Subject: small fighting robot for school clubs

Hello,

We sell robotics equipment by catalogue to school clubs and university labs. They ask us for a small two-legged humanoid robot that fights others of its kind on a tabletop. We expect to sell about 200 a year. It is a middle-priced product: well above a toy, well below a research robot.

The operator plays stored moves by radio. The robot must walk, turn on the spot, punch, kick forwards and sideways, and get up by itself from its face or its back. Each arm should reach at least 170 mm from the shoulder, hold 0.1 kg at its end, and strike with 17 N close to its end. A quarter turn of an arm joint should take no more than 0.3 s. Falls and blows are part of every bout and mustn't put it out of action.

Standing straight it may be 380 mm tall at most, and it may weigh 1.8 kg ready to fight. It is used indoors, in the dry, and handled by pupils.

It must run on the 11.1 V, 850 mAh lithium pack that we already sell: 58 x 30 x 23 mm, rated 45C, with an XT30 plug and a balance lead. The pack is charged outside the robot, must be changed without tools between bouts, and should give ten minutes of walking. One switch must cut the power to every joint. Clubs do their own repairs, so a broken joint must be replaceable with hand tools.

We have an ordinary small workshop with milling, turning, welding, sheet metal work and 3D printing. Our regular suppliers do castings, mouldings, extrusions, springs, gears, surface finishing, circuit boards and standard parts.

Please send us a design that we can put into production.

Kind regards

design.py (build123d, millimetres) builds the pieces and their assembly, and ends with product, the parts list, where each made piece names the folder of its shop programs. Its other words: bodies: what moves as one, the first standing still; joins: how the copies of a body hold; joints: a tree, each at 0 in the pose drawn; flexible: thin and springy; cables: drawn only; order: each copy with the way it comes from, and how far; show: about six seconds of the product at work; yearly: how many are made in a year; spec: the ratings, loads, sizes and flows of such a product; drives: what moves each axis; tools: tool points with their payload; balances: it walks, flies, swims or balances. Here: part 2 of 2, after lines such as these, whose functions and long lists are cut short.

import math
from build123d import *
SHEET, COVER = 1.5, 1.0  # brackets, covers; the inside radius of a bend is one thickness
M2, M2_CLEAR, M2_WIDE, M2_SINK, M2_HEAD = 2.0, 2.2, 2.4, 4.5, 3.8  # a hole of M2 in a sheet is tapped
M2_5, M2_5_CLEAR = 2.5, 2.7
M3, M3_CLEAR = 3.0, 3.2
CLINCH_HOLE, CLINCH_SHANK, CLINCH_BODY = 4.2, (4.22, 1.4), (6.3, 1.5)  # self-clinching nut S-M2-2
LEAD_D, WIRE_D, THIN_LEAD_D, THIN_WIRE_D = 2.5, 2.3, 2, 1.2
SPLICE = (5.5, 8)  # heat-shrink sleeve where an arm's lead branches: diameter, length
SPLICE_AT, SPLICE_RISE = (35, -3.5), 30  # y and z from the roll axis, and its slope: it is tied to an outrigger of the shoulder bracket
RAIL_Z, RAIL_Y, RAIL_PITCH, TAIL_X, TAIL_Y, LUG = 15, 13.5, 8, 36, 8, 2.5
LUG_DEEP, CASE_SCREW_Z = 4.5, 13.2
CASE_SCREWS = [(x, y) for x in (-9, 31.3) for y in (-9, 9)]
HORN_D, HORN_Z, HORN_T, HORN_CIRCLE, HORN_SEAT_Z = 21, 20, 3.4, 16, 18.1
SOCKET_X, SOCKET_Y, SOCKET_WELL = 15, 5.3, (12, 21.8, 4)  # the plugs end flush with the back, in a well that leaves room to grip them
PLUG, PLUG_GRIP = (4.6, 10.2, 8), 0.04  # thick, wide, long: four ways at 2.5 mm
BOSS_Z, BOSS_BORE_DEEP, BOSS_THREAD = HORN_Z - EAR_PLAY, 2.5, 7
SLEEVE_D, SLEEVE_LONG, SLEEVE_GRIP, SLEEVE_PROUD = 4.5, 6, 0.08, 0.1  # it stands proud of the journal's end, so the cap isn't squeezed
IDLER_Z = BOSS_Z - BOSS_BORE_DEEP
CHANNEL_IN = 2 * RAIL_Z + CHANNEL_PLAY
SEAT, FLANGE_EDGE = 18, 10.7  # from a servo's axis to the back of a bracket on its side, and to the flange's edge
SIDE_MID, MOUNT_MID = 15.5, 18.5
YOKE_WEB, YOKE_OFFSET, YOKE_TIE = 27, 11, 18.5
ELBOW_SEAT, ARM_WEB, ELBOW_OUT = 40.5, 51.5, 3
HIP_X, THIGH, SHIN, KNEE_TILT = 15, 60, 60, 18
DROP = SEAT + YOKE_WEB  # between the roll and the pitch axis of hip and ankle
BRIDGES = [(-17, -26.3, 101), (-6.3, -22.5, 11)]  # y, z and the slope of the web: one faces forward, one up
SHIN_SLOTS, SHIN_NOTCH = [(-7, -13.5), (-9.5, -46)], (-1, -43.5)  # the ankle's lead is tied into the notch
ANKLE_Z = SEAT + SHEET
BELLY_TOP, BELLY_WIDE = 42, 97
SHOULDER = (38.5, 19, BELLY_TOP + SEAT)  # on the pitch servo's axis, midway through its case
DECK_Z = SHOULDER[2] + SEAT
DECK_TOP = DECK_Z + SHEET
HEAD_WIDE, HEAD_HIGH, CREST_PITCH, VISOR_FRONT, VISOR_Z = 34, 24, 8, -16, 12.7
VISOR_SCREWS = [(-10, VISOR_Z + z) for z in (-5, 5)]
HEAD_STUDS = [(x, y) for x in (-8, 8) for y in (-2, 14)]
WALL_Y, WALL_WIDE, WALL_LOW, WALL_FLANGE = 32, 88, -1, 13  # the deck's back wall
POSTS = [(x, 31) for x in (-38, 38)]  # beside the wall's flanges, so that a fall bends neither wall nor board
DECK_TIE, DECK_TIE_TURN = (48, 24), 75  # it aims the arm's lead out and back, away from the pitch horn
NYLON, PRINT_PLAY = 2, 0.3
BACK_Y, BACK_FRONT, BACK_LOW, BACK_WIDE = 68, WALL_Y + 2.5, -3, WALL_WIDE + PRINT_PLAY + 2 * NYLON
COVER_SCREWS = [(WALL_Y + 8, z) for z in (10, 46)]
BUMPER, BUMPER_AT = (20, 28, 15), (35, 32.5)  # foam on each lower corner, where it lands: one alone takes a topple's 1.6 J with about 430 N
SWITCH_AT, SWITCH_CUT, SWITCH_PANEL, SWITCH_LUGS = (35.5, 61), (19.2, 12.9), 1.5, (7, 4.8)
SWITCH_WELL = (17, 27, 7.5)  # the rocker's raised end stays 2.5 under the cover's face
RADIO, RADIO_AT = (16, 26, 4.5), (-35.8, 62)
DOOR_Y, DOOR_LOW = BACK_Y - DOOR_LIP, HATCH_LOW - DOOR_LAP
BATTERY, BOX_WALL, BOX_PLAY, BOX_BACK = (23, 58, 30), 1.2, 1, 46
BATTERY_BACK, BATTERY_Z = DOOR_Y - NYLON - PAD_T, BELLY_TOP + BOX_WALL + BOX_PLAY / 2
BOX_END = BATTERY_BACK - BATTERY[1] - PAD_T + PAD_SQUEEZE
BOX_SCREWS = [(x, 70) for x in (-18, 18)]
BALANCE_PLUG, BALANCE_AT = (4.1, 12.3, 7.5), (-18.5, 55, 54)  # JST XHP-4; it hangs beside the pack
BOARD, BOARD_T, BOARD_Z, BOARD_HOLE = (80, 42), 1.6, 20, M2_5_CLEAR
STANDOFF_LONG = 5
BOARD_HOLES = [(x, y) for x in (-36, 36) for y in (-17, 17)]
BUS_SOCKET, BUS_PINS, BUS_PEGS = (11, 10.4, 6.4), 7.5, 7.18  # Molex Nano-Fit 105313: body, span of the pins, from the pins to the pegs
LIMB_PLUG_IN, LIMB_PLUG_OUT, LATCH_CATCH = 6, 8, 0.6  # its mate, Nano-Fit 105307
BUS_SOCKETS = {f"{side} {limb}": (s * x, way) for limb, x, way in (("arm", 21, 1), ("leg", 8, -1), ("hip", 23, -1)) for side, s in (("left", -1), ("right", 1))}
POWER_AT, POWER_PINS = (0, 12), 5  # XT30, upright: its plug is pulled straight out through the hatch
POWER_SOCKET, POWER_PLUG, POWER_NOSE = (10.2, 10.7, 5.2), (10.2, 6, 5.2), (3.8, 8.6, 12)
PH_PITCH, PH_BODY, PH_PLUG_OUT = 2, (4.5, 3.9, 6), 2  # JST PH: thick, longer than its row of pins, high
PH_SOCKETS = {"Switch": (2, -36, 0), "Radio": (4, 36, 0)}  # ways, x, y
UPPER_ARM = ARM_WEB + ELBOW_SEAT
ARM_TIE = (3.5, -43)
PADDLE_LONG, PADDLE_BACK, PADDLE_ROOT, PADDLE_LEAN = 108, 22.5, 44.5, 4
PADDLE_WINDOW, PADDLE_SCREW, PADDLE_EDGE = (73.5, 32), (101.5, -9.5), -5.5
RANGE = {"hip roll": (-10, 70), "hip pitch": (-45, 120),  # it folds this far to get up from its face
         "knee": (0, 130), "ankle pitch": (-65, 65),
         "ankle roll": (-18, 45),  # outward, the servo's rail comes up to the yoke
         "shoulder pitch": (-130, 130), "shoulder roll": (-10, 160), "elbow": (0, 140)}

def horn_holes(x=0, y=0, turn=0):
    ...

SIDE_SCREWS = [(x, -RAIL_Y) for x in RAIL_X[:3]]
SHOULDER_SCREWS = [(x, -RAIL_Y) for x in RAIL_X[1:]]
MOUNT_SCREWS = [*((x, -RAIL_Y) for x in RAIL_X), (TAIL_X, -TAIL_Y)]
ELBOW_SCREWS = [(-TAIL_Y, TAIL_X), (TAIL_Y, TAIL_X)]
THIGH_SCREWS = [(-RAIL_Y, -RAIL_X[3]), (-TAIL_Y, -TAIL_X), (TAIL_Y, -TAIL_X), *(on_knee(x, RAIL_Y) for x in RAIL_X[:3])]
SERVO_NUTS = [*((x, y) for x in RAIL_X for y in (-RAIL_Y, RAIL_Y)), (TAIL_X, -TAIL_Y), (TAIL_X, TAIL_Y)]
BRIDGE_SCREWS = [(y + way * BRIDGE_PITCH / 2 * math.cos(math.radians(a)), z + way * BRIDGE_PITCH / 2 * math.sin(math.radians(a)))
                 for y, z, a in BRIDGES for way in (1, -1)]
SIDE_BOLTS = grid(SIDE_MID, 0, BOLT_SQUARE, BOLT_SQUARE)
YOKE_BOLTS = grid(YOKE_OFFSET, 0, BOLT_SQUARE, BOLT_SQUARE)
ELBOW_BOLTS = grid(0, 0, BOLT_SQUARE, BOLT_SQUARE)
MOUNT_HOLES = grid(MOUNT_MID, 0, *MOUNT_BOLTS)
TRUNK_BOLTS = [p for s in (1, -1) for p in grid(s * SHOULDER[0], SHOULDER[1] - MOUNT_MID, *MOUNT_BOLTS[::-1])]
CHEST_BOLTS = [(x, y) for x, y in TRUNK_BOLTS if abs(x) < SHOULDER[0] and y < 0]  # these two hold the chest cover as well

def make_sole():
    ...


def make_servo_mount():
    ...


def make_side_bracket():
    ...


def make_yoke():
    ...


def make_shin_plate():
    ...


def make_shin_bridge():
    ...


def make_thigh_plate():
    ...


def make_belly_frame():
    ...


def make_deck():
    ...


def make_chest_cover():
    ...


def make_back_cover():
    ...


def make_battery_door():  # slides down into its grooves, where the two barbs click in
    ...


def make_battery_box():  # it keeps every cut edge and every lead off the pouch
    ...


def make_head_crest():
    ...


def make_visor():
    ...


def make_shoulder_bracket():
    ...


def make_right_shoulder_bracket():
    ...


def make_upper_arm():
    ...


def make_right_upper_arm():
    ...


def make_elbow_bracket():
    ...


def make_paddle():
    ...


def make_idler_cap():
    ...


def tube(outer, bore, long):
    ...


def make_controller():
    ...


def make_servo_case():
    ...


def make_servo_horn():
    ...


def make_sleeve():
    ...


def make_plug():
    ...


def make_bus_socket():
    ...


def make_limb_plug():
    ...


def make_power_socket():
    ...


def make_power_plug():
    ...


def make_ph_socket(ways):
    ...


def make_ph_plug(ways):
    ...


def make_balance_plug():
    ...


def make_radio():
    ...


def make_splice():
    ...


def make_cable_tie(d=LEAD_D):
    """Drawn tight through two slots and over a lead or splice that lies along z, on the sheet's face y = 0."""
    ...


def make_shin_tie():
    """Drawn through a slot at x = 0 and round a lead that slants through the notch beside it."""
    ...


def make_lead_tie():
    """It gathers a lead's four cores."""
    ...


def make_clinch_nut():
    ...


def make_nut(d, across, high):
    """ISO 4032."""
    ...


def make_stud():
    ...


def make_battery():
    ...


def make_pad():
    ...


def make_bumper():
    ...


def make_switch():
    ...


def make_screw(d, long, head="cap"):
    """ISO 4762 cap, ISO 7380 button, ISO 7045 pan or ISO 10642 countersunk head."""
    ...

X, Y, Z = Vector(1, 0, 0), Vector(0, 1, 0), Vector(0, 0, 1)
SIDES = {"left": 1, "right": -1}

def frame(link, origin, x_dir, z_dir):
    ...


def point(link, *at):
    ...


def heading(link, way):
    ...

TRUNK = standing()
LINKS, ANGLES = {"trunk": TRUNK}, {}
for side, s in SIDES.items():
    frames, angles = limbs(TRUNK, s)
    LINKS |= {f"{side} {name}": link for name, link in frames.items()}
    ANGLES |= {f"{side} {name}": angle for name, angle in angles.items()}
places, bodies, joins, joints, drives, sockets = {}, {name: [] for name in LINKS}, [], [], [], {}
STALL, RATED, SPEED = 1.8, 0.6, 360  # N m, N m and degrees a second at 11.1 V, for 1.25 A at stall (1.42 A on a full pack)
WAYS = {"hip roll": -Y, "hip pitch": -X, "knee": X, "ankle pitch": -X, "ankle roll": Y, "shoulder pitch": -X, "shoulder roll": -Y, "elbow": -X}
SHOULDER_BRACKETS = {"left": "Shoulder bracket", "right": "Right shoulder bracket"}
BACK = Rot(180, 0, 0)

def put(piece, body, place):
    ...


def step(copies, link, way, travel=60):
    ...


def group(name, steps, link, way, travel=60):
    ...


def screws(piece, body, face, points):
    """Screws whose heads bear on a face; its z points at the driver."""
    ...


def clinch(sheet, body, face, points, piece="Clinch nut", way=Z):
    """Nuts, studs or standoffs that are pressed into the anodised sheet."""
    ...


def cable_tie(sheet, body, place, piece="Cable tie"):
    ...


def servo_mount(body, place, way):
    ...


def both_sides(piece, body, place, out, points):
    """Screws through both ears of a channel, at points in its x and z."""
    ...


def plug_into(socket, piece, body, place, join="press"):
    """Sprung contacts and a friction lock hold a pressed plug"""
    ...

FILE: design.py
def servo(joint, parent, child, case_on, origin, tail, horn, inlet, turn=0):
    """One joint, whose lead comes to the socket on the inlet side. Gives the servo as it comes, and the steps that fasten the other link to its horn and to its idler."""
    side, kind = joint.split(" ", 1)
    horn_on = child if case_on == parent else parent
    case = frame(LINKS[case_on], origin, tail, horn)
    axis, square = heading(case, Z), heading(LINKS[horn_on], Z)
    wheel = Plane(case.position, x_dir=square, z_dir=axis).location * Rot(0, 0, turn)
    unit = [put("Servo case", case_on, case), put("Servo horn", horn_on, wheel)]
    near = math.copysign(SOCKET_Y, heading(case, Y).dot(heading(LINKS[case_on], inlet)))
    mouths = [case * Pos(SOCKET_X, y, -RAIL_Z) * BACK for y in (near, -near)][:2 if "pitch" in kind or kind == "knee" else 1]
    sockets[joint] = [(case_on, mouth) for mouth in mouths]
    way = WAYS[kind] * (SIDES[side] if "roll" in kind else 1)
    joints.append({"name": joint, "type": "hinge", "on": parent, "moves": child, "at": list(case.position),
                   "axis": list(heading(LINKS[parent], way)), "range": [round(end - ANGLES[joint], 1) for end in RANGE[kind]]})
    drives.append({"joint": joint, "by": unit, "rated": RATED, "peak": STALL, "speed": SPEED, "brake": False})
    bought = [{"put": unit}, screws("Case screw", case_on, case * Pos(0, 0, CASE_SCREW_Z), CASE_SCREWS),
              screws("Horn centre screw", horn_on, wheel * Pos(0, 0, HORN_SEAT_Z), [(0, 0)]),
              step([plug_into(unit[0], "Bus plug", case_on, mouth * Pos(0, 0, -PLUG[2])) for mouth in mouths], case, -Z, 15)]
    fasten = [screws("Horn screw", horn_on, wheel * Pos(0, 0, HORN_Z + SHEET), horn_holes())]
    if kind != "shoulder pitch":
        seat = case * BACK * Pos(0, 0, IDLER_Z)
        cap, sleeve = put("Idler cap", case_on, seat), put("Idler sleeve", case_on, seat)
        joins.append([sleeve, cap, "press"])
        fasten += [*group(f"{joint} idler", [{"put": [cap]}, step([sleeve], seat, Z, 10)], seat, Z, 10),
                   screws("Idler screw", case_on, seat * Pos(0, 0, SLEEVE_LONG), [(0, 0)])]
    return bought, fasten


def rail_screws(body, bracket, points):
    return both_sides("Frame screw", body, bracket, CHANNEL_IN / 2 + SHEET, points)


def yoke_with_bracket(body, along, origin, across):
    """The link between a roll and a pitch axis: a side bracket and a yoke, crossed."""
    link = LINKS[body]
    bracket = frame(link, (0, 0, 0), along, Z)
    place = frame(link, origin, across, Z)
    yoke = put("Yoke", body, place)
    return yoke, bracket, [{"put": [yoke]}, clinch(yoke, body, place * Pos(0, 0, YOKE_WEB - SHEET) * BACK, YOKE_BOLTS),
                           step([put("Side bracket", body, bracket)], link, Z), screws("Frame screw", body, bracket * Pos(0, 0, SHEET - SEAT), SIDE_BOLTS)]


def build_leg(side, s):
    hip, thigh, shin, ankle, foot = (f"{side} {name}" for name in ("hip", "thigh", "shin", "ankle", "foot"))
    out, tilt = s * X, math.radians(KNEE_TILT)
    hip_roll, on_belly = servo(f"{side} hip roll", "trunk", hip, hip, (0, 0, 0), out, -Y, -Z)
    hip_pitch, on_hip = servo(f"{side} hip pitch", hip, thigh, thigh, (0, 0, 0), -Z, -out, Y)
    knee, on_knee_horn = servo(f"{side} knee", thigh, shin, thigh, (0, 0, -THIGH), (0, -math.cos(tilt), math.sin(tilt)), -out, Z, s * KNEE_TILT)
    ankle_pitch, on_shin = servo(f"{side} ankle pitch", shin, ankle, ankle, (0, 0, 0), Y, -out, Z)
    ankle_roll, on_foot = servo(f"{side} ankle roll", ankle, foot, foot, (0, 0, 0), out, -Y, -Z)

    link = LINKS[foot]
    mount = frame(link, (0, 0, 0), out, Z)
    steps = [{"put": [put("Sole", foot, frame(link, out * MOUNT_MID, Y, Z))]}, *servo_mount(foot, mount, Z),
             screws("Sole screw", foot, mount * Pos(0, 0, -ANKLE_Z) * BACK, MOUNT_HOLES),
             *group(f"{side} ankle roll servo", ankle_roll, link, Z), *rail_screws(foot, mount, MOUNT_SCREWS)]

    link = LINKS[ankle]
    yoke, bracket, crossed = yoke_with_bracket(ankle, Y, (-s * YOKE_OFFSET, SIDE_MID, -DROP), out)
    crossed += [*group(f"{side} ankle pitch servo", ankle_pitch, link, Z), *rail_screws(ankle, bracket, SIDE_SCREWS)]
    crossed.append(cable_tie(yoke, ankle, link * Pos(0, SIDE_MID + HORN_Z + SHEET, YOKE_TIE - DROP) * Rot(0, 90 + 90 * s, 0)))
    steps += [*group(f"{side} ankle link", crossed, link, Z), *on_foot]

    link = LINKS[thigh]
    plated = [*knee, *group(f"{side} hip pitch servo", hip_pitch, link, Z)]
    for way in (1, -1):
        plate = put("Thigh plate", thigh, frame(link, (way * (RAIL_Z + SHEET / 2) - SHEET / 2, 0, 0), Y, X))
        face = frame(link, (way * (RAIL_Z + SHEET), 0, 0), Y, way * X)
        plated += [step([plate], link, way * X, 20), screws("Frame screw", thigh, face, [(y, way * z) for y, z in THIGH_SCREWS])]

    # The shin is built on its pivots: one plate on the two horns, the other on the two idlers, and only then the bridges between them
    link = LINKS[shin]
    inner, outer = (put("Shin plate", shin, frame(link, (way * s * (HORN_Z + SHEET / 2) - SHEET / 2, 0, 0), Y, X)) for way in (-1, 1))
    steps += [step([inner], link, -out, 20), on_shin[0], *group(f"{side} thigh link", plated, link, out), on_knee_horn[0],
              step([outer], link, out, 20), *on_shin[1:], *on_knee_horn[1:]]
    for (y, z, slope), way, points in zip(BRIDGES, (-Y, Y), (BRIDGE_SCREWS[:2], BRIDGE_SCREWS[2:])):
        steps += [step([put("Shin bridge", shin, link * Pos(0, y, z) * Rot(slope, 0, 0) * Rot(0, 0, 90))], link, way, 30),
                  *both_sides("Frame screw", shin, frame(link, (0, 0, 0), Y, Z), HORN_Z + SHEET, points)]
    toward = Vector(0, *SHIN_NOTCH) - Vector(0, *SHIN_SLOTS[1])
    steps.append(cable_tie(outer, shin, frame(link, (s * (HORN_Z + SHEET), *SHIN_SLOTS[1]), toward, toward.cross(out)), "Shin tie"))

    link = LINKS[hip]
    yoke, bracket, crossed = yoke_with_bracket(hip, out, (s * SIDE_MID, -YOKE_OFFSET, -DROP), Y)
    crossed += [*group(f"{side} hip roll servo", hip_roll, link, Z), *rail_screws(hip, bracket, SIDE_SCREWS)]
    steps += [*group(f"{side} hip link", crossed, link, Z), *on_hip]
    return [*group(f"{side} leg", steps, LINKS[hip], out, 80), *on_belly]


def build_arm(side, s):
    """Gives the steps for the pitch servo between its mounts, and those for the arm on its horn."""
    shoulder, arm, paddle = (f"{side} {name}" for name in ("shoulder", "upper arm", "paddle"))
    out, centre, elbow_at = s * X, (s * SHOULDER[0], *SHOULDER[1:]), (s * ELBOW_OUT, 0, -UPPER_ARM)
    pitch, on_trunk = servo(f"{side} shoulder pitch", "trunk", shoulder, "trunk", centre, -Y, out, -Z, 45)
    roll, on_shoulder = servo(f"{side} shoulder roll", shoulder, arm, shoulder, (0, 0, 0), -Z, -Y, -out)
    elbow, on_elbow = servo(f"{side} elbow", arm, paddle, arm, elbow_at, Z, -out, Y)
    for way in (1, -1):
        mount = frame(TRUNK, centre, -Y, way * Z)
        pitch += [*servo_mount("trunk", mount, -Z), *rail_screws("trunk", mount, MOUNT_SCREWS[::2])]

    # The arm is finished aside, paddle and all, where a straight driver reaches both horns
    link = LINKS[arm]
    fork, bracket = frame(link, (0, 0, 0), out, Z), frame(link, elbow_at, Y, Z)
    yoke = put("Upper arm" if s > 0 else "Right upper arm", arm, fork)
    blade = frame(LINKS[paddle] * Rot(-PADDLE_LEAN, 0, 0), (0, 0, 0), -Z, -Y)
    closed = [{"put": [put("Paddle", paddle, blade)]}, *both_sides("Frame screw", paddle, blade, HORN_Z + SHEET, [PADDLE_SCREW])]
    whole = [{"put": [yoke]}, clinch(yoke, arm, fork * Pos(ELBOW_OUT, 0, SHEET - ARM_WEB), ELBOW_BOLTS), step([put("Elbow bracket", arm, bracket)], link, -Z),
             screws("Frame screw", arm, bracket * Pos(0, 0, ELBOW_SEAT - SHEET) * BACK, ELBOW_BOLTS),
             *group(f"{side} elbow servo", elbow, link, -Z), *rail_screws(arm, bracket, ELBOW_SCREWS),
             *group(f"{side} shoulder roll servo", roll, LINKS[shoulder], -out), *on_shoulder,
             *group(f"{side} closed paddle", closed, link, -Y, 80), *on_elbow]

    whole.append(cable_tie(yoke, arm, link * Pos(s * ARM_TIE[0], HORN_Z + SHEET, ARM_TIE[1]) * Rot(0, 90 + 90 * s, 0)))

    link = LINKS[shoulder]
    bracket = frame(link, (0, 0, 0), -Z, out)
    steps = [step([put(SHOULDER_BRACKETS[side], shoulder, bracket)], link, out), *on_trunk,
             *group(f"{side} arm", whole, link, out, 80), *rail_screws(shoulder, bracket, SHOULDER_SCREWS)]
    return group(f"{side} shoulder pitch servo", pitch, TRUNK, Z), steps


def rear(y):
    """A face of the trunk that looks backward; its x runs to the robot's right."""
    return frame(TRUNK, (0, y, 0), -X, Y)


BOARD_AT = rear(WALL_Y + STANDOFF_LONG) * Pos(0, BOARD_Z)


def board_edge(x, way):
    """The mouth of a bus socket that lies on the controller at its upper or lower edge."""
    return frame(BOARD_AT, (x, way * BOARD[1] / 2, BOARD_T + BUS_SOCKET[2] / 2), Z, way * Y)


POWER_MOUTH = frame(BOARD_AT, (*POWER_AT, BOARD_T + POWER_SOCKET[1]), Y, Z)
PH_MOUTHS = {name: BOARD_AT * Pos(x, y, BOARD_T + PH_BODY[2]) for name, (_, x, y) in PH_SOCKETS.items()}
SWITCH_SEAT = rear(BACK_Y - SWITCH_WELL[2]) * Pos(-SWITCH_AT[0], SWITCH_AT[1]) * Rot(0, 0, 90)


def build_controller():
    board = put("Controller", "trunk", BOARD_AT)
    parts = [put("Bus socket", "trunk", board_edge(x, way)) for x, way in BUS_SOCKETS.values()]
    parts += [put("Battery socket", "trunk", POWER_MOUTH), *(put(f"{name} socket", "trunk", mouth) for name, mouth in PH_MOUTHS.items())]
    joins.extend([part, board, "solder"] for part in parts)
    steps = [*group("controller", [{"put": [board]}, step(parts, TRUNK, Y, 20)], TRUNK, Y),
             screws("Board screw", "trunk", BOARD_AT * Pos(0, 0, BOARD_T), BOARD_HOLES)]
    for socket, (limb, (x, way)) in zip(parts, BUS_SOCKETS.items()):
        mouth = board_edge(x, way)
        sockets[limb] = [("trunk", mouth * Pos(0, 0, LIMB_PLUG_OUT))]
        steps.append(step([plug_into(socket, "Limb plug", "trunk", mouth, "snap")], mouth, Z, 8))
    return [*steps, step([plug_into(f"{name} socket-1", f"{name} plug", "trunk", mouth) for name, mouth in PH_MOUTHS.items()], TRUNK, Y, 10)]


def build_back():
    cover, switch = put("Back cover", "trunk", TRUNK), put("Main switch", "trunk", SWITCH_SEAT)
    radio = put("Radio receiver", "trunk", rear(BACK_Y - NYLON - RADIO[2]) * Pos(-RADIO_AT[0], RADIO_AT[1]))
    bumpers = [put("Bumper", "trunk", rear(BACK_Y) * Pos(s * BUMPER_AT[0], BUMPER_AT[1])) for s in SIDES.values()]
    joins.extend([[switch, cover, "snap"], *([stuck, cover, "glue"] for stuck in (radio, *bumpers))])  # receiver and bumpers stick on their own tape
    return [*group("back", [{"put": [cover]}, step([switch, *bumpers], TRUNK, Y, 30), step([radio], TRUNK, -Y, 40)], TRUNK, Y),
            *both_sides("Frame screw", "trunk", frame(TRUNK, (0, 0, 0), Y, Z), BACK_WIDE / 2, COVER_SCREWS)]


def build_head():
    crest, visor = frame(TRUNK, (0, 0, DECK_TOP + HEAD_HIGH), Y, Z), frame(TRUNK, (0, 0, DECK_TOP + VISOR_Z), Z, Y)
    steps = [{"put": [put("Head crest", "trunk", crest)]}, step([put("Visor", "trunk", visor)], TRUNK, -Y, 30),
             *both_sides("Frame screw", "trunk", crest, HEAD_WIDE / 2, [(y, z - HEAD_HIGH) for y, z in VISOR_SCREWS])]
    nuts = [put("Head nut", "trunk", TRUNK * Pos(*p, DECK_TOP + SHEET)) for p in HEAD_STUDS]
    return [*group("head", steps, TRUNK, Z), step(nuts, TRUNK, Z, 5)]


def deck_tie(s):
    """Under the deck; its z runs along the lead."""
    return frame(TRUNK * Pos(s * DECK_TIE[0], DECK_TIE[1], DECK_Z) * Rot(0, 0, s * DECK_TIE_TURN), (0, 0, 0), Y, -X)


def build_deck():
    deck = put("Deck", "trunk", TRUNK)
    steps = [{"put": [deck]}, clinch(deck, "trunk", BOARD_AT * Pos(0, 0, -STANDOFF_LONG), BOARD_HOLES, "Standoff", -Z),
             clinch(deck, "trunk", TRUNK * Pos(0, 0, DECK_Z), HEAD_STUDS, "Stud", -Z)]
    for s in SIDES.values():
        steps += [clinch(deck, "trunk", frame(TRUNK, (s * (WALL_WIDE / 2 - SHEET), 0, 0), Y, -s * X), [(y, -s * z) for y, z in COVER_SCREWS]),
                  cable_tie(deck, "trunk", deck_tie(s))]
    return [*group("deck", steps, TRUNK, Z, 90), screws("Frame screw", "trunk", TRUNK * Pos(0, 0, DECK_TOP), [p for p in TRUNK_BOLTS if p not in CHEST_BOLTS]),
            screws("Board screw", "trunk", rear(WALL_Y + SHEET), POSTS),
            step([put("Chest cover", "trunk", TRUNK)], TRUNK, -Y, 40), screws("Frame screw", "trunk", TRUNK * Pos(0, 0, DECK_TOP + COVER), CHEST_BOLTS)]


def padded(piece, y, pad_way, way):
    """The battery's box or door, with the foam pad stuck to its face at y."""
    holder, pad = put(piece, "trunk", TRUNK), put("Battery pad", "trunk", frame(TRUNK, (0, y, BATTERY_Z + BATTERY[2] / 2), X, pad_way * Y))
    joins.append([pad, holder, "glue"])
    return group(piece.lower(), [{"put": [holder]}, step([pad], TRUNK, pad_way * Y)], TRUNK, way, 70)


def build_battery():
    """Changing the pack takes no tool: door up, plug out, pack out."""
    steps = [step([put("Battery", "trunk", TRUNK * Pos(0, BATTERY_BACK - BATTERY[1] / 2, BATTERY_Z))], TRUNK, Y, 70),
             step([plug_into("Battery socket-1", "Battery plug", "trunk", POWER_MOUTH), put("Balance plug", "trunk", TRUNK * Pos(BALANCE_AT))], TRUNK, Y, 25),
             *padded("Battery door", DOOR_Y - NYLON, -1, Z)]
    joins.append(["Battery door-1", "Back cover-1", "snap"])
    return steps


# Screws and nuts take medium thread locker, but those at plastic have a nylon patch instead; neither is listed
order = [{"put": [put("Belly frame", "trunk", TRUNK)]}, clinch("Belly frame-1", "trunk", rear(HORN_Z), POSTS, "Post", -Z)]
arms = [build_arm(side, s) for side, s in SIDES.items()]
order += [*arms[0][0], *arms[1][0], screws("Frame screw", "trunk", TRUNK * Pos(0, 0, BELLY_TOP - SHEET) * BACK, [(x, -y) for x, y in TRUNK_BOLTS])]
for side, s in SIDES.items():  # before the deck, whose wall covers their idlers
    order += build_leg(side, s)
order += [*build_deck(), *build_head(), *padded("Battery box", BOX_END, 1, Y), screws("Frame screw", "trunk", rear(WALL_Y + SHEET + NYLON), BOX_SCREWS),
          *build_controller(), *build_back(), *arms[0][1], *arms[1][1], *build_battery()]


# Leads: from the socket named first, by points on the left side's links, to the next servo's inlet.
# Each leaves and enters its plugs straight, bends at about three diameters or more, and is long enough for its joints' whole ranges.

KNEE_TIE, LOOP_TOP = ("shin", 24, -23, -14), ("trunk", 50.5, 60, 89)
SHOULDER_TIES = {"left": LOOP_TOP, "right": ("shoulder", 1, 26, 25)}
ROUTES = [
    ("hip", "hip roll", [("trunk", 16, 40, -19), ("trunk", 6, 34.5, -16.5), ("trunk", 6, 28.5, -8), ("hip", 5, 26, -1.5), ("hip", 13, 21.5, -4)]),
    ("leg", "hip pitch", [("trunk", 6, 38.5, -18.5), ("hip", -11.5, 26.5, -28), ("hip", -7, 20, -38.5), ("thigh", -10, 23.5, -7),
                          ("thigh", 2, 22, -28.5), ("thigh", 20, 10.5, -34.5), ("thigh", 24.5, 6, -22)]),
    ("hip pitch", "knee", [("thigh", 22.5, -5.5, -19), ("thigh", 24, -7.5, -33), ("thigh", 23, -11.5, -46)]),
    ("knee", "ankle pitch", [("thigh", 25, -16.5, -67), KNEE_TIE, ("shin", 11.5, -26, -18.5), ("shin", 1.5, -20.5, -18.5), ("shin", -2, -13.5, -23.5),
                             ("shin", 5.5, -4, -34.5), ("shin", HORN_Z + SHEET / 2, *SHIN_NOTCH), ("shin", 36.5, -0.5, -52.5),
                             ("ankle", 37, 7, -1), ("ankle", 29.5, 14.5, -2)]),
    ("ankle pitch", "ankle roll", [("ankle", 24.5, 22.5, -6), ("ankle", 17, 39, -7.5), ("ankle", 4, 41.5, -13),
                                   ("ankle", 0, SIDE_MID + HORN_Z + SHEET + LEAD_D / 2, YOKE_TIE - DROP),
                                   ("foot", 12.5, 24.5, 12.5), ("foot", 21, 39, 3.5), ("foot", 22.5, 39, -6.5), ("foot", 19.5, 31, -12)]),
    ("arm", "shoulder pitch", [("trunk", 20, 39, 56), ("trunk", 18, 30.5, 59.5), ("trunk", 15.5, 19.5, 58.5), ("trunk", 15, 10.5, 56), ("trunk", 18, 6, 55)]),
    # The upper arm's ear sweeps over the roll servo's second socket, so the lead branches instead of passing through that servo
    # From the deck's tie to the splice it is a free loop behind the shoulder, about 110 long, which stays slack and clear of the bracket over the whole swing
    ("shoulder pitch", "splice", [("trunk", 15.5, 8.5, 67.5), ("trunk", 16, 17.5, 72), ("trunk", 24, 21.5, 75.5), ("trunk", 38, 18, 75), ("trunk", 44.5, 19.5, 76),
                                  ("trunk", *DECK_TIE, DECK_Z - LEAD_D / 2), ("trunk", 48.5, 35, 76), ("trunk", 49, 44.5, 81), LOOP_TOP, ("shoulder", -21.5, 64.5, 14)]),
    ("lower branch", "shoulder roll", [("shoulder", -13, 28, -8), ("shoulder", -7, 21, -14)]),
]
# The elbow's branch arches over the roll axis, with the slack for that joint, and is tied to the upper arm
ARCHES = {"left": [("shoulder", -14.5, 43, 9.5), ("shoulder", -12.5, 36.5, 18.5), ("shoulder", -6, 27, 16)],
          "right": [("shoulder", -13, 43, 10), ("shoulder", -9, 34.5, 22), SHOULDER_TIES["right"], ("shoulder", 10.5, 26, 16.5)]}
DOWN_THE_ARM = [("upper arm", 3.5, 29, -7), ("upper arm", 5, 23.5, -32), ("upper arm", ARM_TIE[0], HORN_Z + SHEET + LEAD_D / 2, ARM_TIE[1]),
                ("upper arm", 5, 23.5, -54), ("upper arm", 15, 22.5, -61.5), ("upper arm", 26.5, 16, -68), ("upper arm", 25.5, 8.5, -74.5)]


def cable(d, finish, start, via, end):
    """A cable between two (body, frame) ends, which it leaves along their z, through (body, point) stops."""
    stops = [(start[0], start[1].position), *via, (end[0], end[1].position)]
    runs = [(b - a).normalized() for (_, a), (_, b) in zip(stops, stops[1:])]
    ways = [heading(start[1], Z), *((a + b).normalized() for a, b in zip(runs, runs[1:])), -heading(end[1], Z)]
    return {"d": d, "finish": finish, "through": [[body, list(p), list(way)] for (body, p), way in zip(stops, ways)]}


def build_leads(side, s):
    """One side's leads, and the steps for their splice and ties."""
    shoulder = f"{side} shoulder"
    pad = frame(LINKS[shoulder] * Pos(s * (SHEET - SEAT), *SPLICE_AT) * Rot(SPLICE_RISE, 0, 0), (0, 0, 0), Z, s * Y)
    splice = pad * Pos(0, SPLICE[0] / 2, 0) * Rot(90 - 90 * s, 0, 0)
    sockets[f"{side} splice"] = [(shoulder, splice * Pos(-LEAD_D / 2, 0, SPLICE[1] / 2))]
    sockets[f"{side} upper branch"] = [(shoulder, splice * Pos(LEAD_D / 2, 0, SPLICE[1] / 2))]
    sockets[f"{side} lower branch"] = [(shoulder, splice * BACK * Pos(0, 0, SPLICE[1] / 2))]
    cables, knots, heads = [], [], {KNEE_TIE: Vector(s, -1, 0), SHOULDER_TIES[side]: Z}  # where the heads of the loose ties point
    for start, end, via in [*ROUTES, ("upper branch", "elbow", ARCHES[side] + DOWN_THE_ARM)]:
        named = [(link if link == "trunk" else f"{side} {link}", (s * x, y, z)) for link, x, y, z in via]
        cables.append(cable(LEAD_D, "black rubber", sockets[f"{side} {start}"][-1], [(body, point(LINKS[body], *p)) for body, p in named], sockets[f"{side} {end}"][0]))
        for stop, (body, at, way) in zip(via, cables[-1]["through"][1:]):
            if stop in heads:
                across = Vector(way).cross(heading(LINKS[body], heads[stop]))
                knots.append(put("Lead tie", body, Plane(at, x_dir=across.cross(Vector(way)), z_dir=way).location))
    sleeve, band = put("Lead splice", shoulder, splice), cable_tie(f"{SHOULDER_BRACKETS[side]}-1", shoulder, pad, "Splice tie")
    joins.append([*band["put"], sleeve, "tie"])
    return cables, [step([sleeve], pad, Y, 3), band, {"put": knots, "in_place": "tied"}]


def wire(d, finish, start, via, end):
    return cable(d, finish, ("trunk", start), [("trunk", point(TRUNK, *p)) for p in via], ("trunk", end))


def from_pack(s, back):
    """Where a lead leaves the side of the pack, this far from its rear end."""
    return frame(TRUNK, (s * BATTERY[0] / 2, BATTERY_BACK - back, BATTERY_Z + BATTERY[2] - 5.5), Y, s * X)


def back_wires():
    """The pack's own leads, and those of switch and radio, which are long enough to be plugged in before the cover goes on."""
    power = [POWER_MOUTH * Pos(0, way * POWER_PINS / 2, POWER_PLUG[1]) for way in (1, -1)]
    lugs = [SWITCH_SEAT * Pos(way * SWITCH_LUGS[0] / 2, -SWITCH_LUGS[1] / 2, -15) * Rot(90, 0, 0) for way in (-1, 1)]
    pins = [PH_MOUTHS["Switch"] * Pos(0, way * PH_PITCH / 2, PH_PLUG_OUT) for way in (1, -1)]
    return [wire(WIRE_D, "black rubber", from_pack(1, 7), [(20.5, 51.5, 62.5), (20.5, 56.5, 46.5), (14, 62, 38.5), (8.5, 63, 34.5), (4.5, 60.5, 32.5)], power[0]),
            wire(WIRE_D, "red rubber", from_pack(1, 3), [(20, 56, 62.5), (17.5, 59.5, 48), (8, 62.5, 40), (2, 62.5, 34.5), (-1, 60, 32.5)], power[1]),
            wire(THIN_WIRE_D, "white rubber", from_pack(-1, 3), [(-17, 55, 64.5)], places["Balance plug"][0]),
            wire(THIN_WIRE_D, "red rubber", lugs[0], [(25.5, 49, 53), (39, 59, 41), (25, 58.5, 29), (28, 57.5, 17.5)], pins[0]),
            wire(THIN_WIRE_D, "red rubber", lugs[1], [(24.5, 48.5, 56), (38.5, 59.5, 43), (25, 57, 29.5), (27, 57, 16.5)], pins[1]),
            wire(THIN_LEAD_D, "black rubber", places["Radio receiver"][0] * Pos(0, -RADIO[1] / 2, RADIO[2] / 2) * Rot(90, 0, 0),
                 [(-34.5, 60, 41.5), (-30.5, 48.5, 34.5), (-26, 42, 19), (-25, 50, 8), (-30.5, 57, 9.5), (-35.5, 56, 16)], PH_MOUTHS["Radio"] * Pos(0, 0, PH_PLUG_OUT))]


leads = back_wires()
for side, s in SIDES.items():
    cables, dressing = build_leads(side, s)
    leads += cables
    order += dressing


def copies(name, shape):
    return [place * shape for place in places[name]]


if __name__ == "__main__":
    assembly = Compound(children=[
        *copies("Belly frame", make_belly_frame()),  # Belly frame
        *copies("Deck", make_deck()),  # Deck
        *copies("Chest cover", make_chest_cover()),  # Chest cover
        *copies("Back cover", make_back_cover()),  # Back cover
        *copies("Head crest", make_head_crest()),  # Head crest
        *copies("Visor", make_visor()),  # Visor
        *copies("Battery box", make_battery_box()),  # Battery box
        *copies("Battery door", make_battery_door()),  # Battery door
        *copies("Servo mount", make_servo_mount()),  # Servo mount
        *copies("Side bracket", make_side_bracket()),  # Side bracket
        *copies("Yoke", make_yoke()),  # Yoke
        *copies("Thigh plate", make_thigh_plate()),  # Thigh plate
        *copies("Shin plate", make_shin_plate()),  # Shin plate
        *copies("Shin bridge", make_shin_bridge()),  # Shin bridge
        *copies("Sole", make_sole()),  # Sole
        *copies("Shoulder bracket", make_shoulder_bracket()),  # Shoulder bracket
        *copies("Right shoulder bracket", make_right_shoulder_bracket()),  # Right shoulder bracket
        *copies("Upper arm", make_upper_arm()),  # Upper arm
        *copies("Right upper arm", make_right_upper_arm()),  # Right upper arm
        *copies("Elbow bracket", make_elbow_bracket()),  # Elbow bracket
        *copies("Paddle", make_paddle()),  # Paddle
        *copies("Idler cap", make_idler_cap()),  # Idler cap
        *copies("Controller", make_controller()),  # Controller
        *copies("Servo case", make_servo_case()),  # Servo case
        *copies("Servo horn", make_servo_horn()),  # Servo horn
        *copies("Idler sleeve", make_sleeve()),  # Idler sleeve
        *copies("Battery", make_battery()),  # Battery
        *copies("Battery pad", make_pad()),  # Battery pad
        *copies("Bumper", make_bumper()),  # Bumper
        *copies("Balance plug", make_balance_plug()),  # Balance plug
        *copies("Main switch", make_switch()),  # Main switch
        *copies("Radio receiver", make_radio()),  # Radio receiver
        *copies("Radio socket", make_ph_socket(PH_SOCKETS["Radio"][0])),  # Radio socket
        *copies("Radio plug", make_ph_plug(PH_SOCKETS["Radio"][0])),  # Radio plug
        *copies("Switch socket", make_ph_socket(PH_SOCKETS["Switch"][0])),  # Switch socket
        *copies("Switch plug", make_ph_plug(PH_SOCKETS["Switch"][0])),  # Switch plug
        *copies("Cable tie", make_cable_tie()),  # Cable tie
        *copies("Splice tie", make_cable_tie(SPLICE[0])),  # Splice tie
        *copies("Shin tie", make_shin_tie()),  # Shin tie
        *copies("Lead tie", make_lead_tie()),  # Lead tie
        *copies("Lead splice", make_splice()),  # Lead splice
        *copies("Limb plug", make_limb_plug()),  # Limb plug
        *copies("Bus socket", make_bus_socket()),  # Bus socket
        *copies("Bus plug", make_plug()),  # Bus plug
        *copies("Battery plug", make_power_plug()),  # Battery plug
        *copies("Battery socket", make_power_socket()),  # Battery socket
        *copies("Standoff", tube(CLINCH_HOLE, M2_5, STANDOFF_LONG)),  # Standoff
        *copies("Post", tube(CLINCH_HOLE, M2_5, WALL_Y - HORN_Z)),  # Post
        *copies("Stud", make_stud()),  # Stud
        *copies("Clinch nut", make_clinch_nut()),  # Clinch nut
        *copies("Head nut", make_nut(M2_5, 5, 2)),  # Head nut
        *copies("Frame screw", make_screw(M2, 5)),  # Frame screw
        *copies("Horn screw", make_screw(M2, 4)),  # Horn screw
        *copies("Board screw", make_screw(M2_5, 6, "pan")),  # Board screw
        *copies("Sole screw", make_screw(M2, 5, "sunk")),  # Sole screw
        *copies("Case screw", make_screw(M2, 12, "pan")),  # Case screw

        *copies("Horn centre screw", make_screw(M3, 6, "button")),  # Horn centre screw
        *copies("Idler screw", make_screw(M3, 12, "button")),  # Idler screw
    ])


def thread(d, x, y, z0, z1):
    return {"male": False, "d": d, "pitch": 0.4 if d == M2 else 0.5, "from": [x, y, z0], "to": [x, y, z1]}


def sheet(folder):
    return {"folder": folder, "material": "aluminium 5052-H32", "finish": "#d9ae55 anodised aluminium"}


def bout(seconds, **sides):
    return {"move": {f"{side} {joint}": sides.get(side, {}).get(joint, 0) for side in SIDES for joint in RANGE}, "seconds": seconds}


def leg(*angles):
    return dict(zip(("hip roll", "hip pitch", "knee", "ankle pitch", "ankle roll"), angles))


# With both soles flat and in their places, the weight goes over one of them, 12 to 15 mm outboard of its ankle; only then does the other foot lift.
# The arm on that side is the counterweight. The trunk stands still and the soles move under it
RIGHT_OUT, LEFT_OUT = {"shoulder roll": 65, "elbow": -90}, {"shoulder pitch": 45, "shoulder roll": 45, "elbow": -110}
WEIGHT_RIGHT = {"left": leg(12, 1, -5, -7, 14), "right": leg(-12, 21, 39, 17, -14) | RIGHT_OUT}
WEIGHT_LEFT = {"left": leg(-17, 38, 52, 18, -25) | LEFT_OUT, "right": leg(16, -4, -28, -19, 24)}
ON_RIGHT, ON_LEFT = leg(-12, 24, 41, 10, -15) | RIGHT_OUT, leg(-16, 27, 52, 31, -23) | LEFT_OUT

SERVO = "smart servo 46 x 32 x 35, 11.1 V, 1.8 N m and 1.25 A at stall, 60 rpm, 254:1 metal gears, RS-485"

product = {
    "name": "Tabletop fighting biped",
    "yearly": 200,
    "pieces": {
        **{name: sheet(name.lower().replace(" ", "_")) for name in (
            "Belly frame", "Deck", "Chest cover", "Head crest", "Visor", "Servo mount", "Side bracket", "Yoke", "Thigh plate",
            "Shin plate", "Shin bridge", "Sole", "Shoulder bracket", "Right shoulder bracket", "Upper arm", "Right upper arm", "Elbow bracket", "Paddle")},
        **{name: {"folder": name.lower().replace(" ", "_"), "material": "PA12", "finish": "#26262a plastic"} for name in ("Back cover", "Battery box", "Battery door")},
        "Idler cap": {"folder": "idler_cap", "material": "acetal (POM)", "finish": "white plastic"},
        "Controller": {"folder": "controller", "material": "FR4", "finish": "green"},
        "Servo case": {"bought": SERVO, "finish": "#26262a plastic", "material": "PA6-GF30", "grams": 50, "threads": [
            *(thread(M2, x, y, way * RAIL_Z, way * (RAIL_Z - LUG_DEEP)) for x, y in SERVO_NUTS for way in (1, -1)),
            *(thread(M2, x, y, CASE_SCREW_Z, RAIL_Z - 16) for x, y in CASE_SCREWS), thread(M3, 0, 0, -IDLER_Z, BOSS_THREAD - IDLER_Z)]},
        "Servo horn": {"bought": SERVO, "finish": "#1c1c1e anodised aluminium", "material": "aluminium 6061-T6", "grams": 4, "threads": [
            *(thread(M2, x, y, HORN_Z, HORN_Z - HORN_T) for x, y in horn_holes()), thread(M3, 0, 0, HORN_SEAT_Z, HORN_Z - 9.5)]},
        "Idler sleeve": {"bought": "compression limiter for M3, 4.5 x 3.2 x 6", "material": "stainless steel 303", "finish": "steel", "grams": 0.35},
        "Battery": {"bought": "lithium polymer pack 3S 11.1 V 850 mAh 45C, 58 x 30 x 23, with XT30 and balance leads", "finish": "#30343c plastic", "grams": 80},
        "Battery pad": {"bought": "self-adhesive tapered pad of soft foam 20 x 20 x 6", "material": "foam", "finish": "black foam", "grams": 0.2},
        "Bumper": {"bought": "self-adhesive strip of firm EVA foam 20 x 15, 0.5 MPa at a quarter's squeeze, cut 28 long", "material": "foam", "finish": "black foam", "grams": 1.7},
        "Main switch": {"bought": "snap-in rocker switch 21 x 15, 6 A", "material": "PA6", "finish": "black plastic", "grams": 4},
        "Radio receiver": {"bought": "2.4 GHz serial radio in a self-adhesive plastic case 26 x 16 x 4.5, with aerial and lead, 3.3 V", "material": "ABS", "finish": "blue plastic", "grams": 3},
        **{name: {"bought": bought, "material": "PA6", "finish": "white plastic", "grams": grams} for name, bought, grams in (
            ("Bus socket", "keyed four-way board socket Molex Nano-Fit 105313, 6.5 A", 0.6),
            ("Limb plug", "keyed four-way latching plug Molex Nano-Fit 105307, 6.5 A", 0.6),
            ("Bus plug", "the servo's keyed four-way friction plug, 2.5 mm pitch, 6.5 A", 0.3),
            ("Radio socket", "keyed board socket JST B4B-PH-K", 0.2), ("Radio plug", "keyed plug JST PHR-4", 0.1),
            ("Switch socket", "keyed board socket JST B2B-PH-K", 0.1), ("Switch plug", "keyed plug JST PHR-2", 0.1),
            ("Balance plug", "balance plug JST XHP-4", 0.3))},
        "Battery plug": {"bought": "XT30 plug, 30 A peak", "material": "PA6", "finish": "yellow plastic", "grams": 1},
        "Battery socket": {"bought": "XT30UPB board socket, 30 A peak", "material": "PA6", "finish": "yellow plastic", "grams": 1.2},
        "Post": {"bought": "STANDOFF M2.5x12", "finish": "blackened steel"},
        "Standoff": {"bought": "STANDOFF M2.5x5", "finish": "zinc steel"},
        "Stud": {"bought": "STUD M2.5x6", "finish": "zinc steel"},
        "Clinch nut": {"bought": "self-clinching nut S-M2-2, black", "material": "steel C45", "finish": "blackened steel", "grams": 0.45,
                       "threads": [thread(M2, 0, 0, CLINCH_BODY[1], -CLINCH_SHANK[1])]},
        "Head nut": {"bought": "ISO4032 M2.5", "finish": "blackened steel"},
        **{name: {"bought": f"cable tie 2.5 x {long}, cut off", "material": "PA6", "finish": "black plastic", "grams": 0.1, "flexible": True}
           for name, long in {"Cable tie": 80, "Splice tie": 120, "Shin tie": 100, "Lead tie": 60}.items()},
        "Lead splice": {"bought": "heat-shrink sleeve on the arm's branched lead", "material": "rubber", "finish": "black rubber", "grams": 0.3},
        "Board screw": {"bought": "ISO7045 M2.5x6", "finish": "zinc steel"},
        **{name: {"bought": f"ISO4762 M2x{long}", "finish": "blackened steel"}
           for name, long in {"Frame screw": 5, "Horn screw": 4}.items()},
        "Sole screw": {"bought": "ISO10642 M2x5", "finish": "blackened steel"},
        "Case screw": {"bought": "ISO7045 M2x12", "finish": "zinc steel"},
        "Horn centre screw": {"bought": "ISO7380 M3x6", "finish": "zinc steel"},
        "Idler screw": {"bought": "ISO7380 M3x12", "finish": "zinc steel"},
    },
    "bodies": bodies,
    "joins": joins,
    "joints": joints,
    "drives": drives,
    "tools": [{"on": f"Paddle-{k + 1}", "at": list(point(blade, PADDLE_LONG, 0, PADDLE_SCREW[1])), "payload_kg": 0.1} for k, blade in enumerate(places["Paddle"])],
    "balances": True,
    # Supply rails; the currents are those of a full pack, 12.6 V, on which a stalled servo draws 1.42 A
    #   Drives, 22.7 A peak: battery, its two 18 AWG silicone wires, XT30 plug J1 (30 A), soldered fuse F1 (25 A), MOSFET Q1, and a soldered fuse for each lead.
    #   Logic, 0.1 A: fuse F8 (1 A), the main switch on plug J9, MOSFET Q3, regulators U2 (5 V) and U3 (3.3 V), for processor U1, transceiver U4, inertial sensor U5 and the radio on J8.
    #     Q1 conducts only on this rail's power, so the switch is also the stop: it cuts all sixteen drives.
    #     U1 measures the pack. Under 10.2 V it opens Q1 and then sets the latch Q4, Q5, which opens Q3 until the main switch is turned off and on.
    #     The pack then gives 20 uA, so that its last 43 mAh last three months. It is a bare one, and is charged outside the robot on a balancing charger.
    # Each servo has its own driver and potentiometer and no brake. Its lead has thin-walled cores, 22 AWG for supply and ground and 26 AWG for RS-485 A and B, and plugs for 6.5 A.
    #   J2 left, J3 right arm, 4.3 A on 5 A fuses: shoulder pitch, and from its second socket a branched lead to shoulder roll and elbow.
    #   J4 left, J5 right leg, 5.7 A on 6.3 A fuses: hip pitch, knee, ankle pitch, ankle roll.
    #   J6 left, J7 right hip, 1.4 A on 2 A fuses: hip roll.
    #   TVS array D3 clamps A and B to ground between these six sockets and U4.
    "cables": leads,
    "order": order,
    "show": [
        # Both punches land with the elbow still bent 90 degrees or more, where the servos can give 17 N
        bout(0.6, left={"shoulder pitch": 23, "shoulder roll": -4, "elbow": -45}),  # left jab
        bout(0.6, right={"shoulder pitch": 24, "shoulder roll": -4, "elbow": -34}),  # right cross
        bout(0.7, **WEIGHT_RIGHT),
        bout(0.6, left=leg(12, 50, 85, 35, 14) | {"shoulder roll": 30}, right=ON_RIGHT),  # left knee up
        bout(0.4, left=leg(12, 55, 10, -20, 14) | {"shoulder roll": 30}, right=ON_RIGHT),  # front kick
        bout(0.5, left=leg(30, 20, 35, 0, 20) | {"shoulder roll": 45}, right=ON_RIGHT),  # side kick
        bout(0.6, **WEIGHT_RIGHT),
        bout(0.9, **WEIGHT_LEFT),
        bout(0.6, left=ON_LEFT, right=leg(16, 65, 75, 10, 20) | {"shoulder roll": 20}),  # right knee strike
        bout(0.6, **WEIGHT_LEFT),
        bout(0.7),
    ],
    "spec": {"grams": 1530, "volts": 11.1,
             "loads": [{"on": "Paddle-1", "newtons": round(1000 * STALL / PADDLE_LONG), "way": list(heading(places["Paddle"][0], Z)),  # a blow that stalls the elbow
                        "at": list(point(places["Paddle"][0], PADDLE_SCREW[0], 0, -PADDLE_BACK))}]},
}
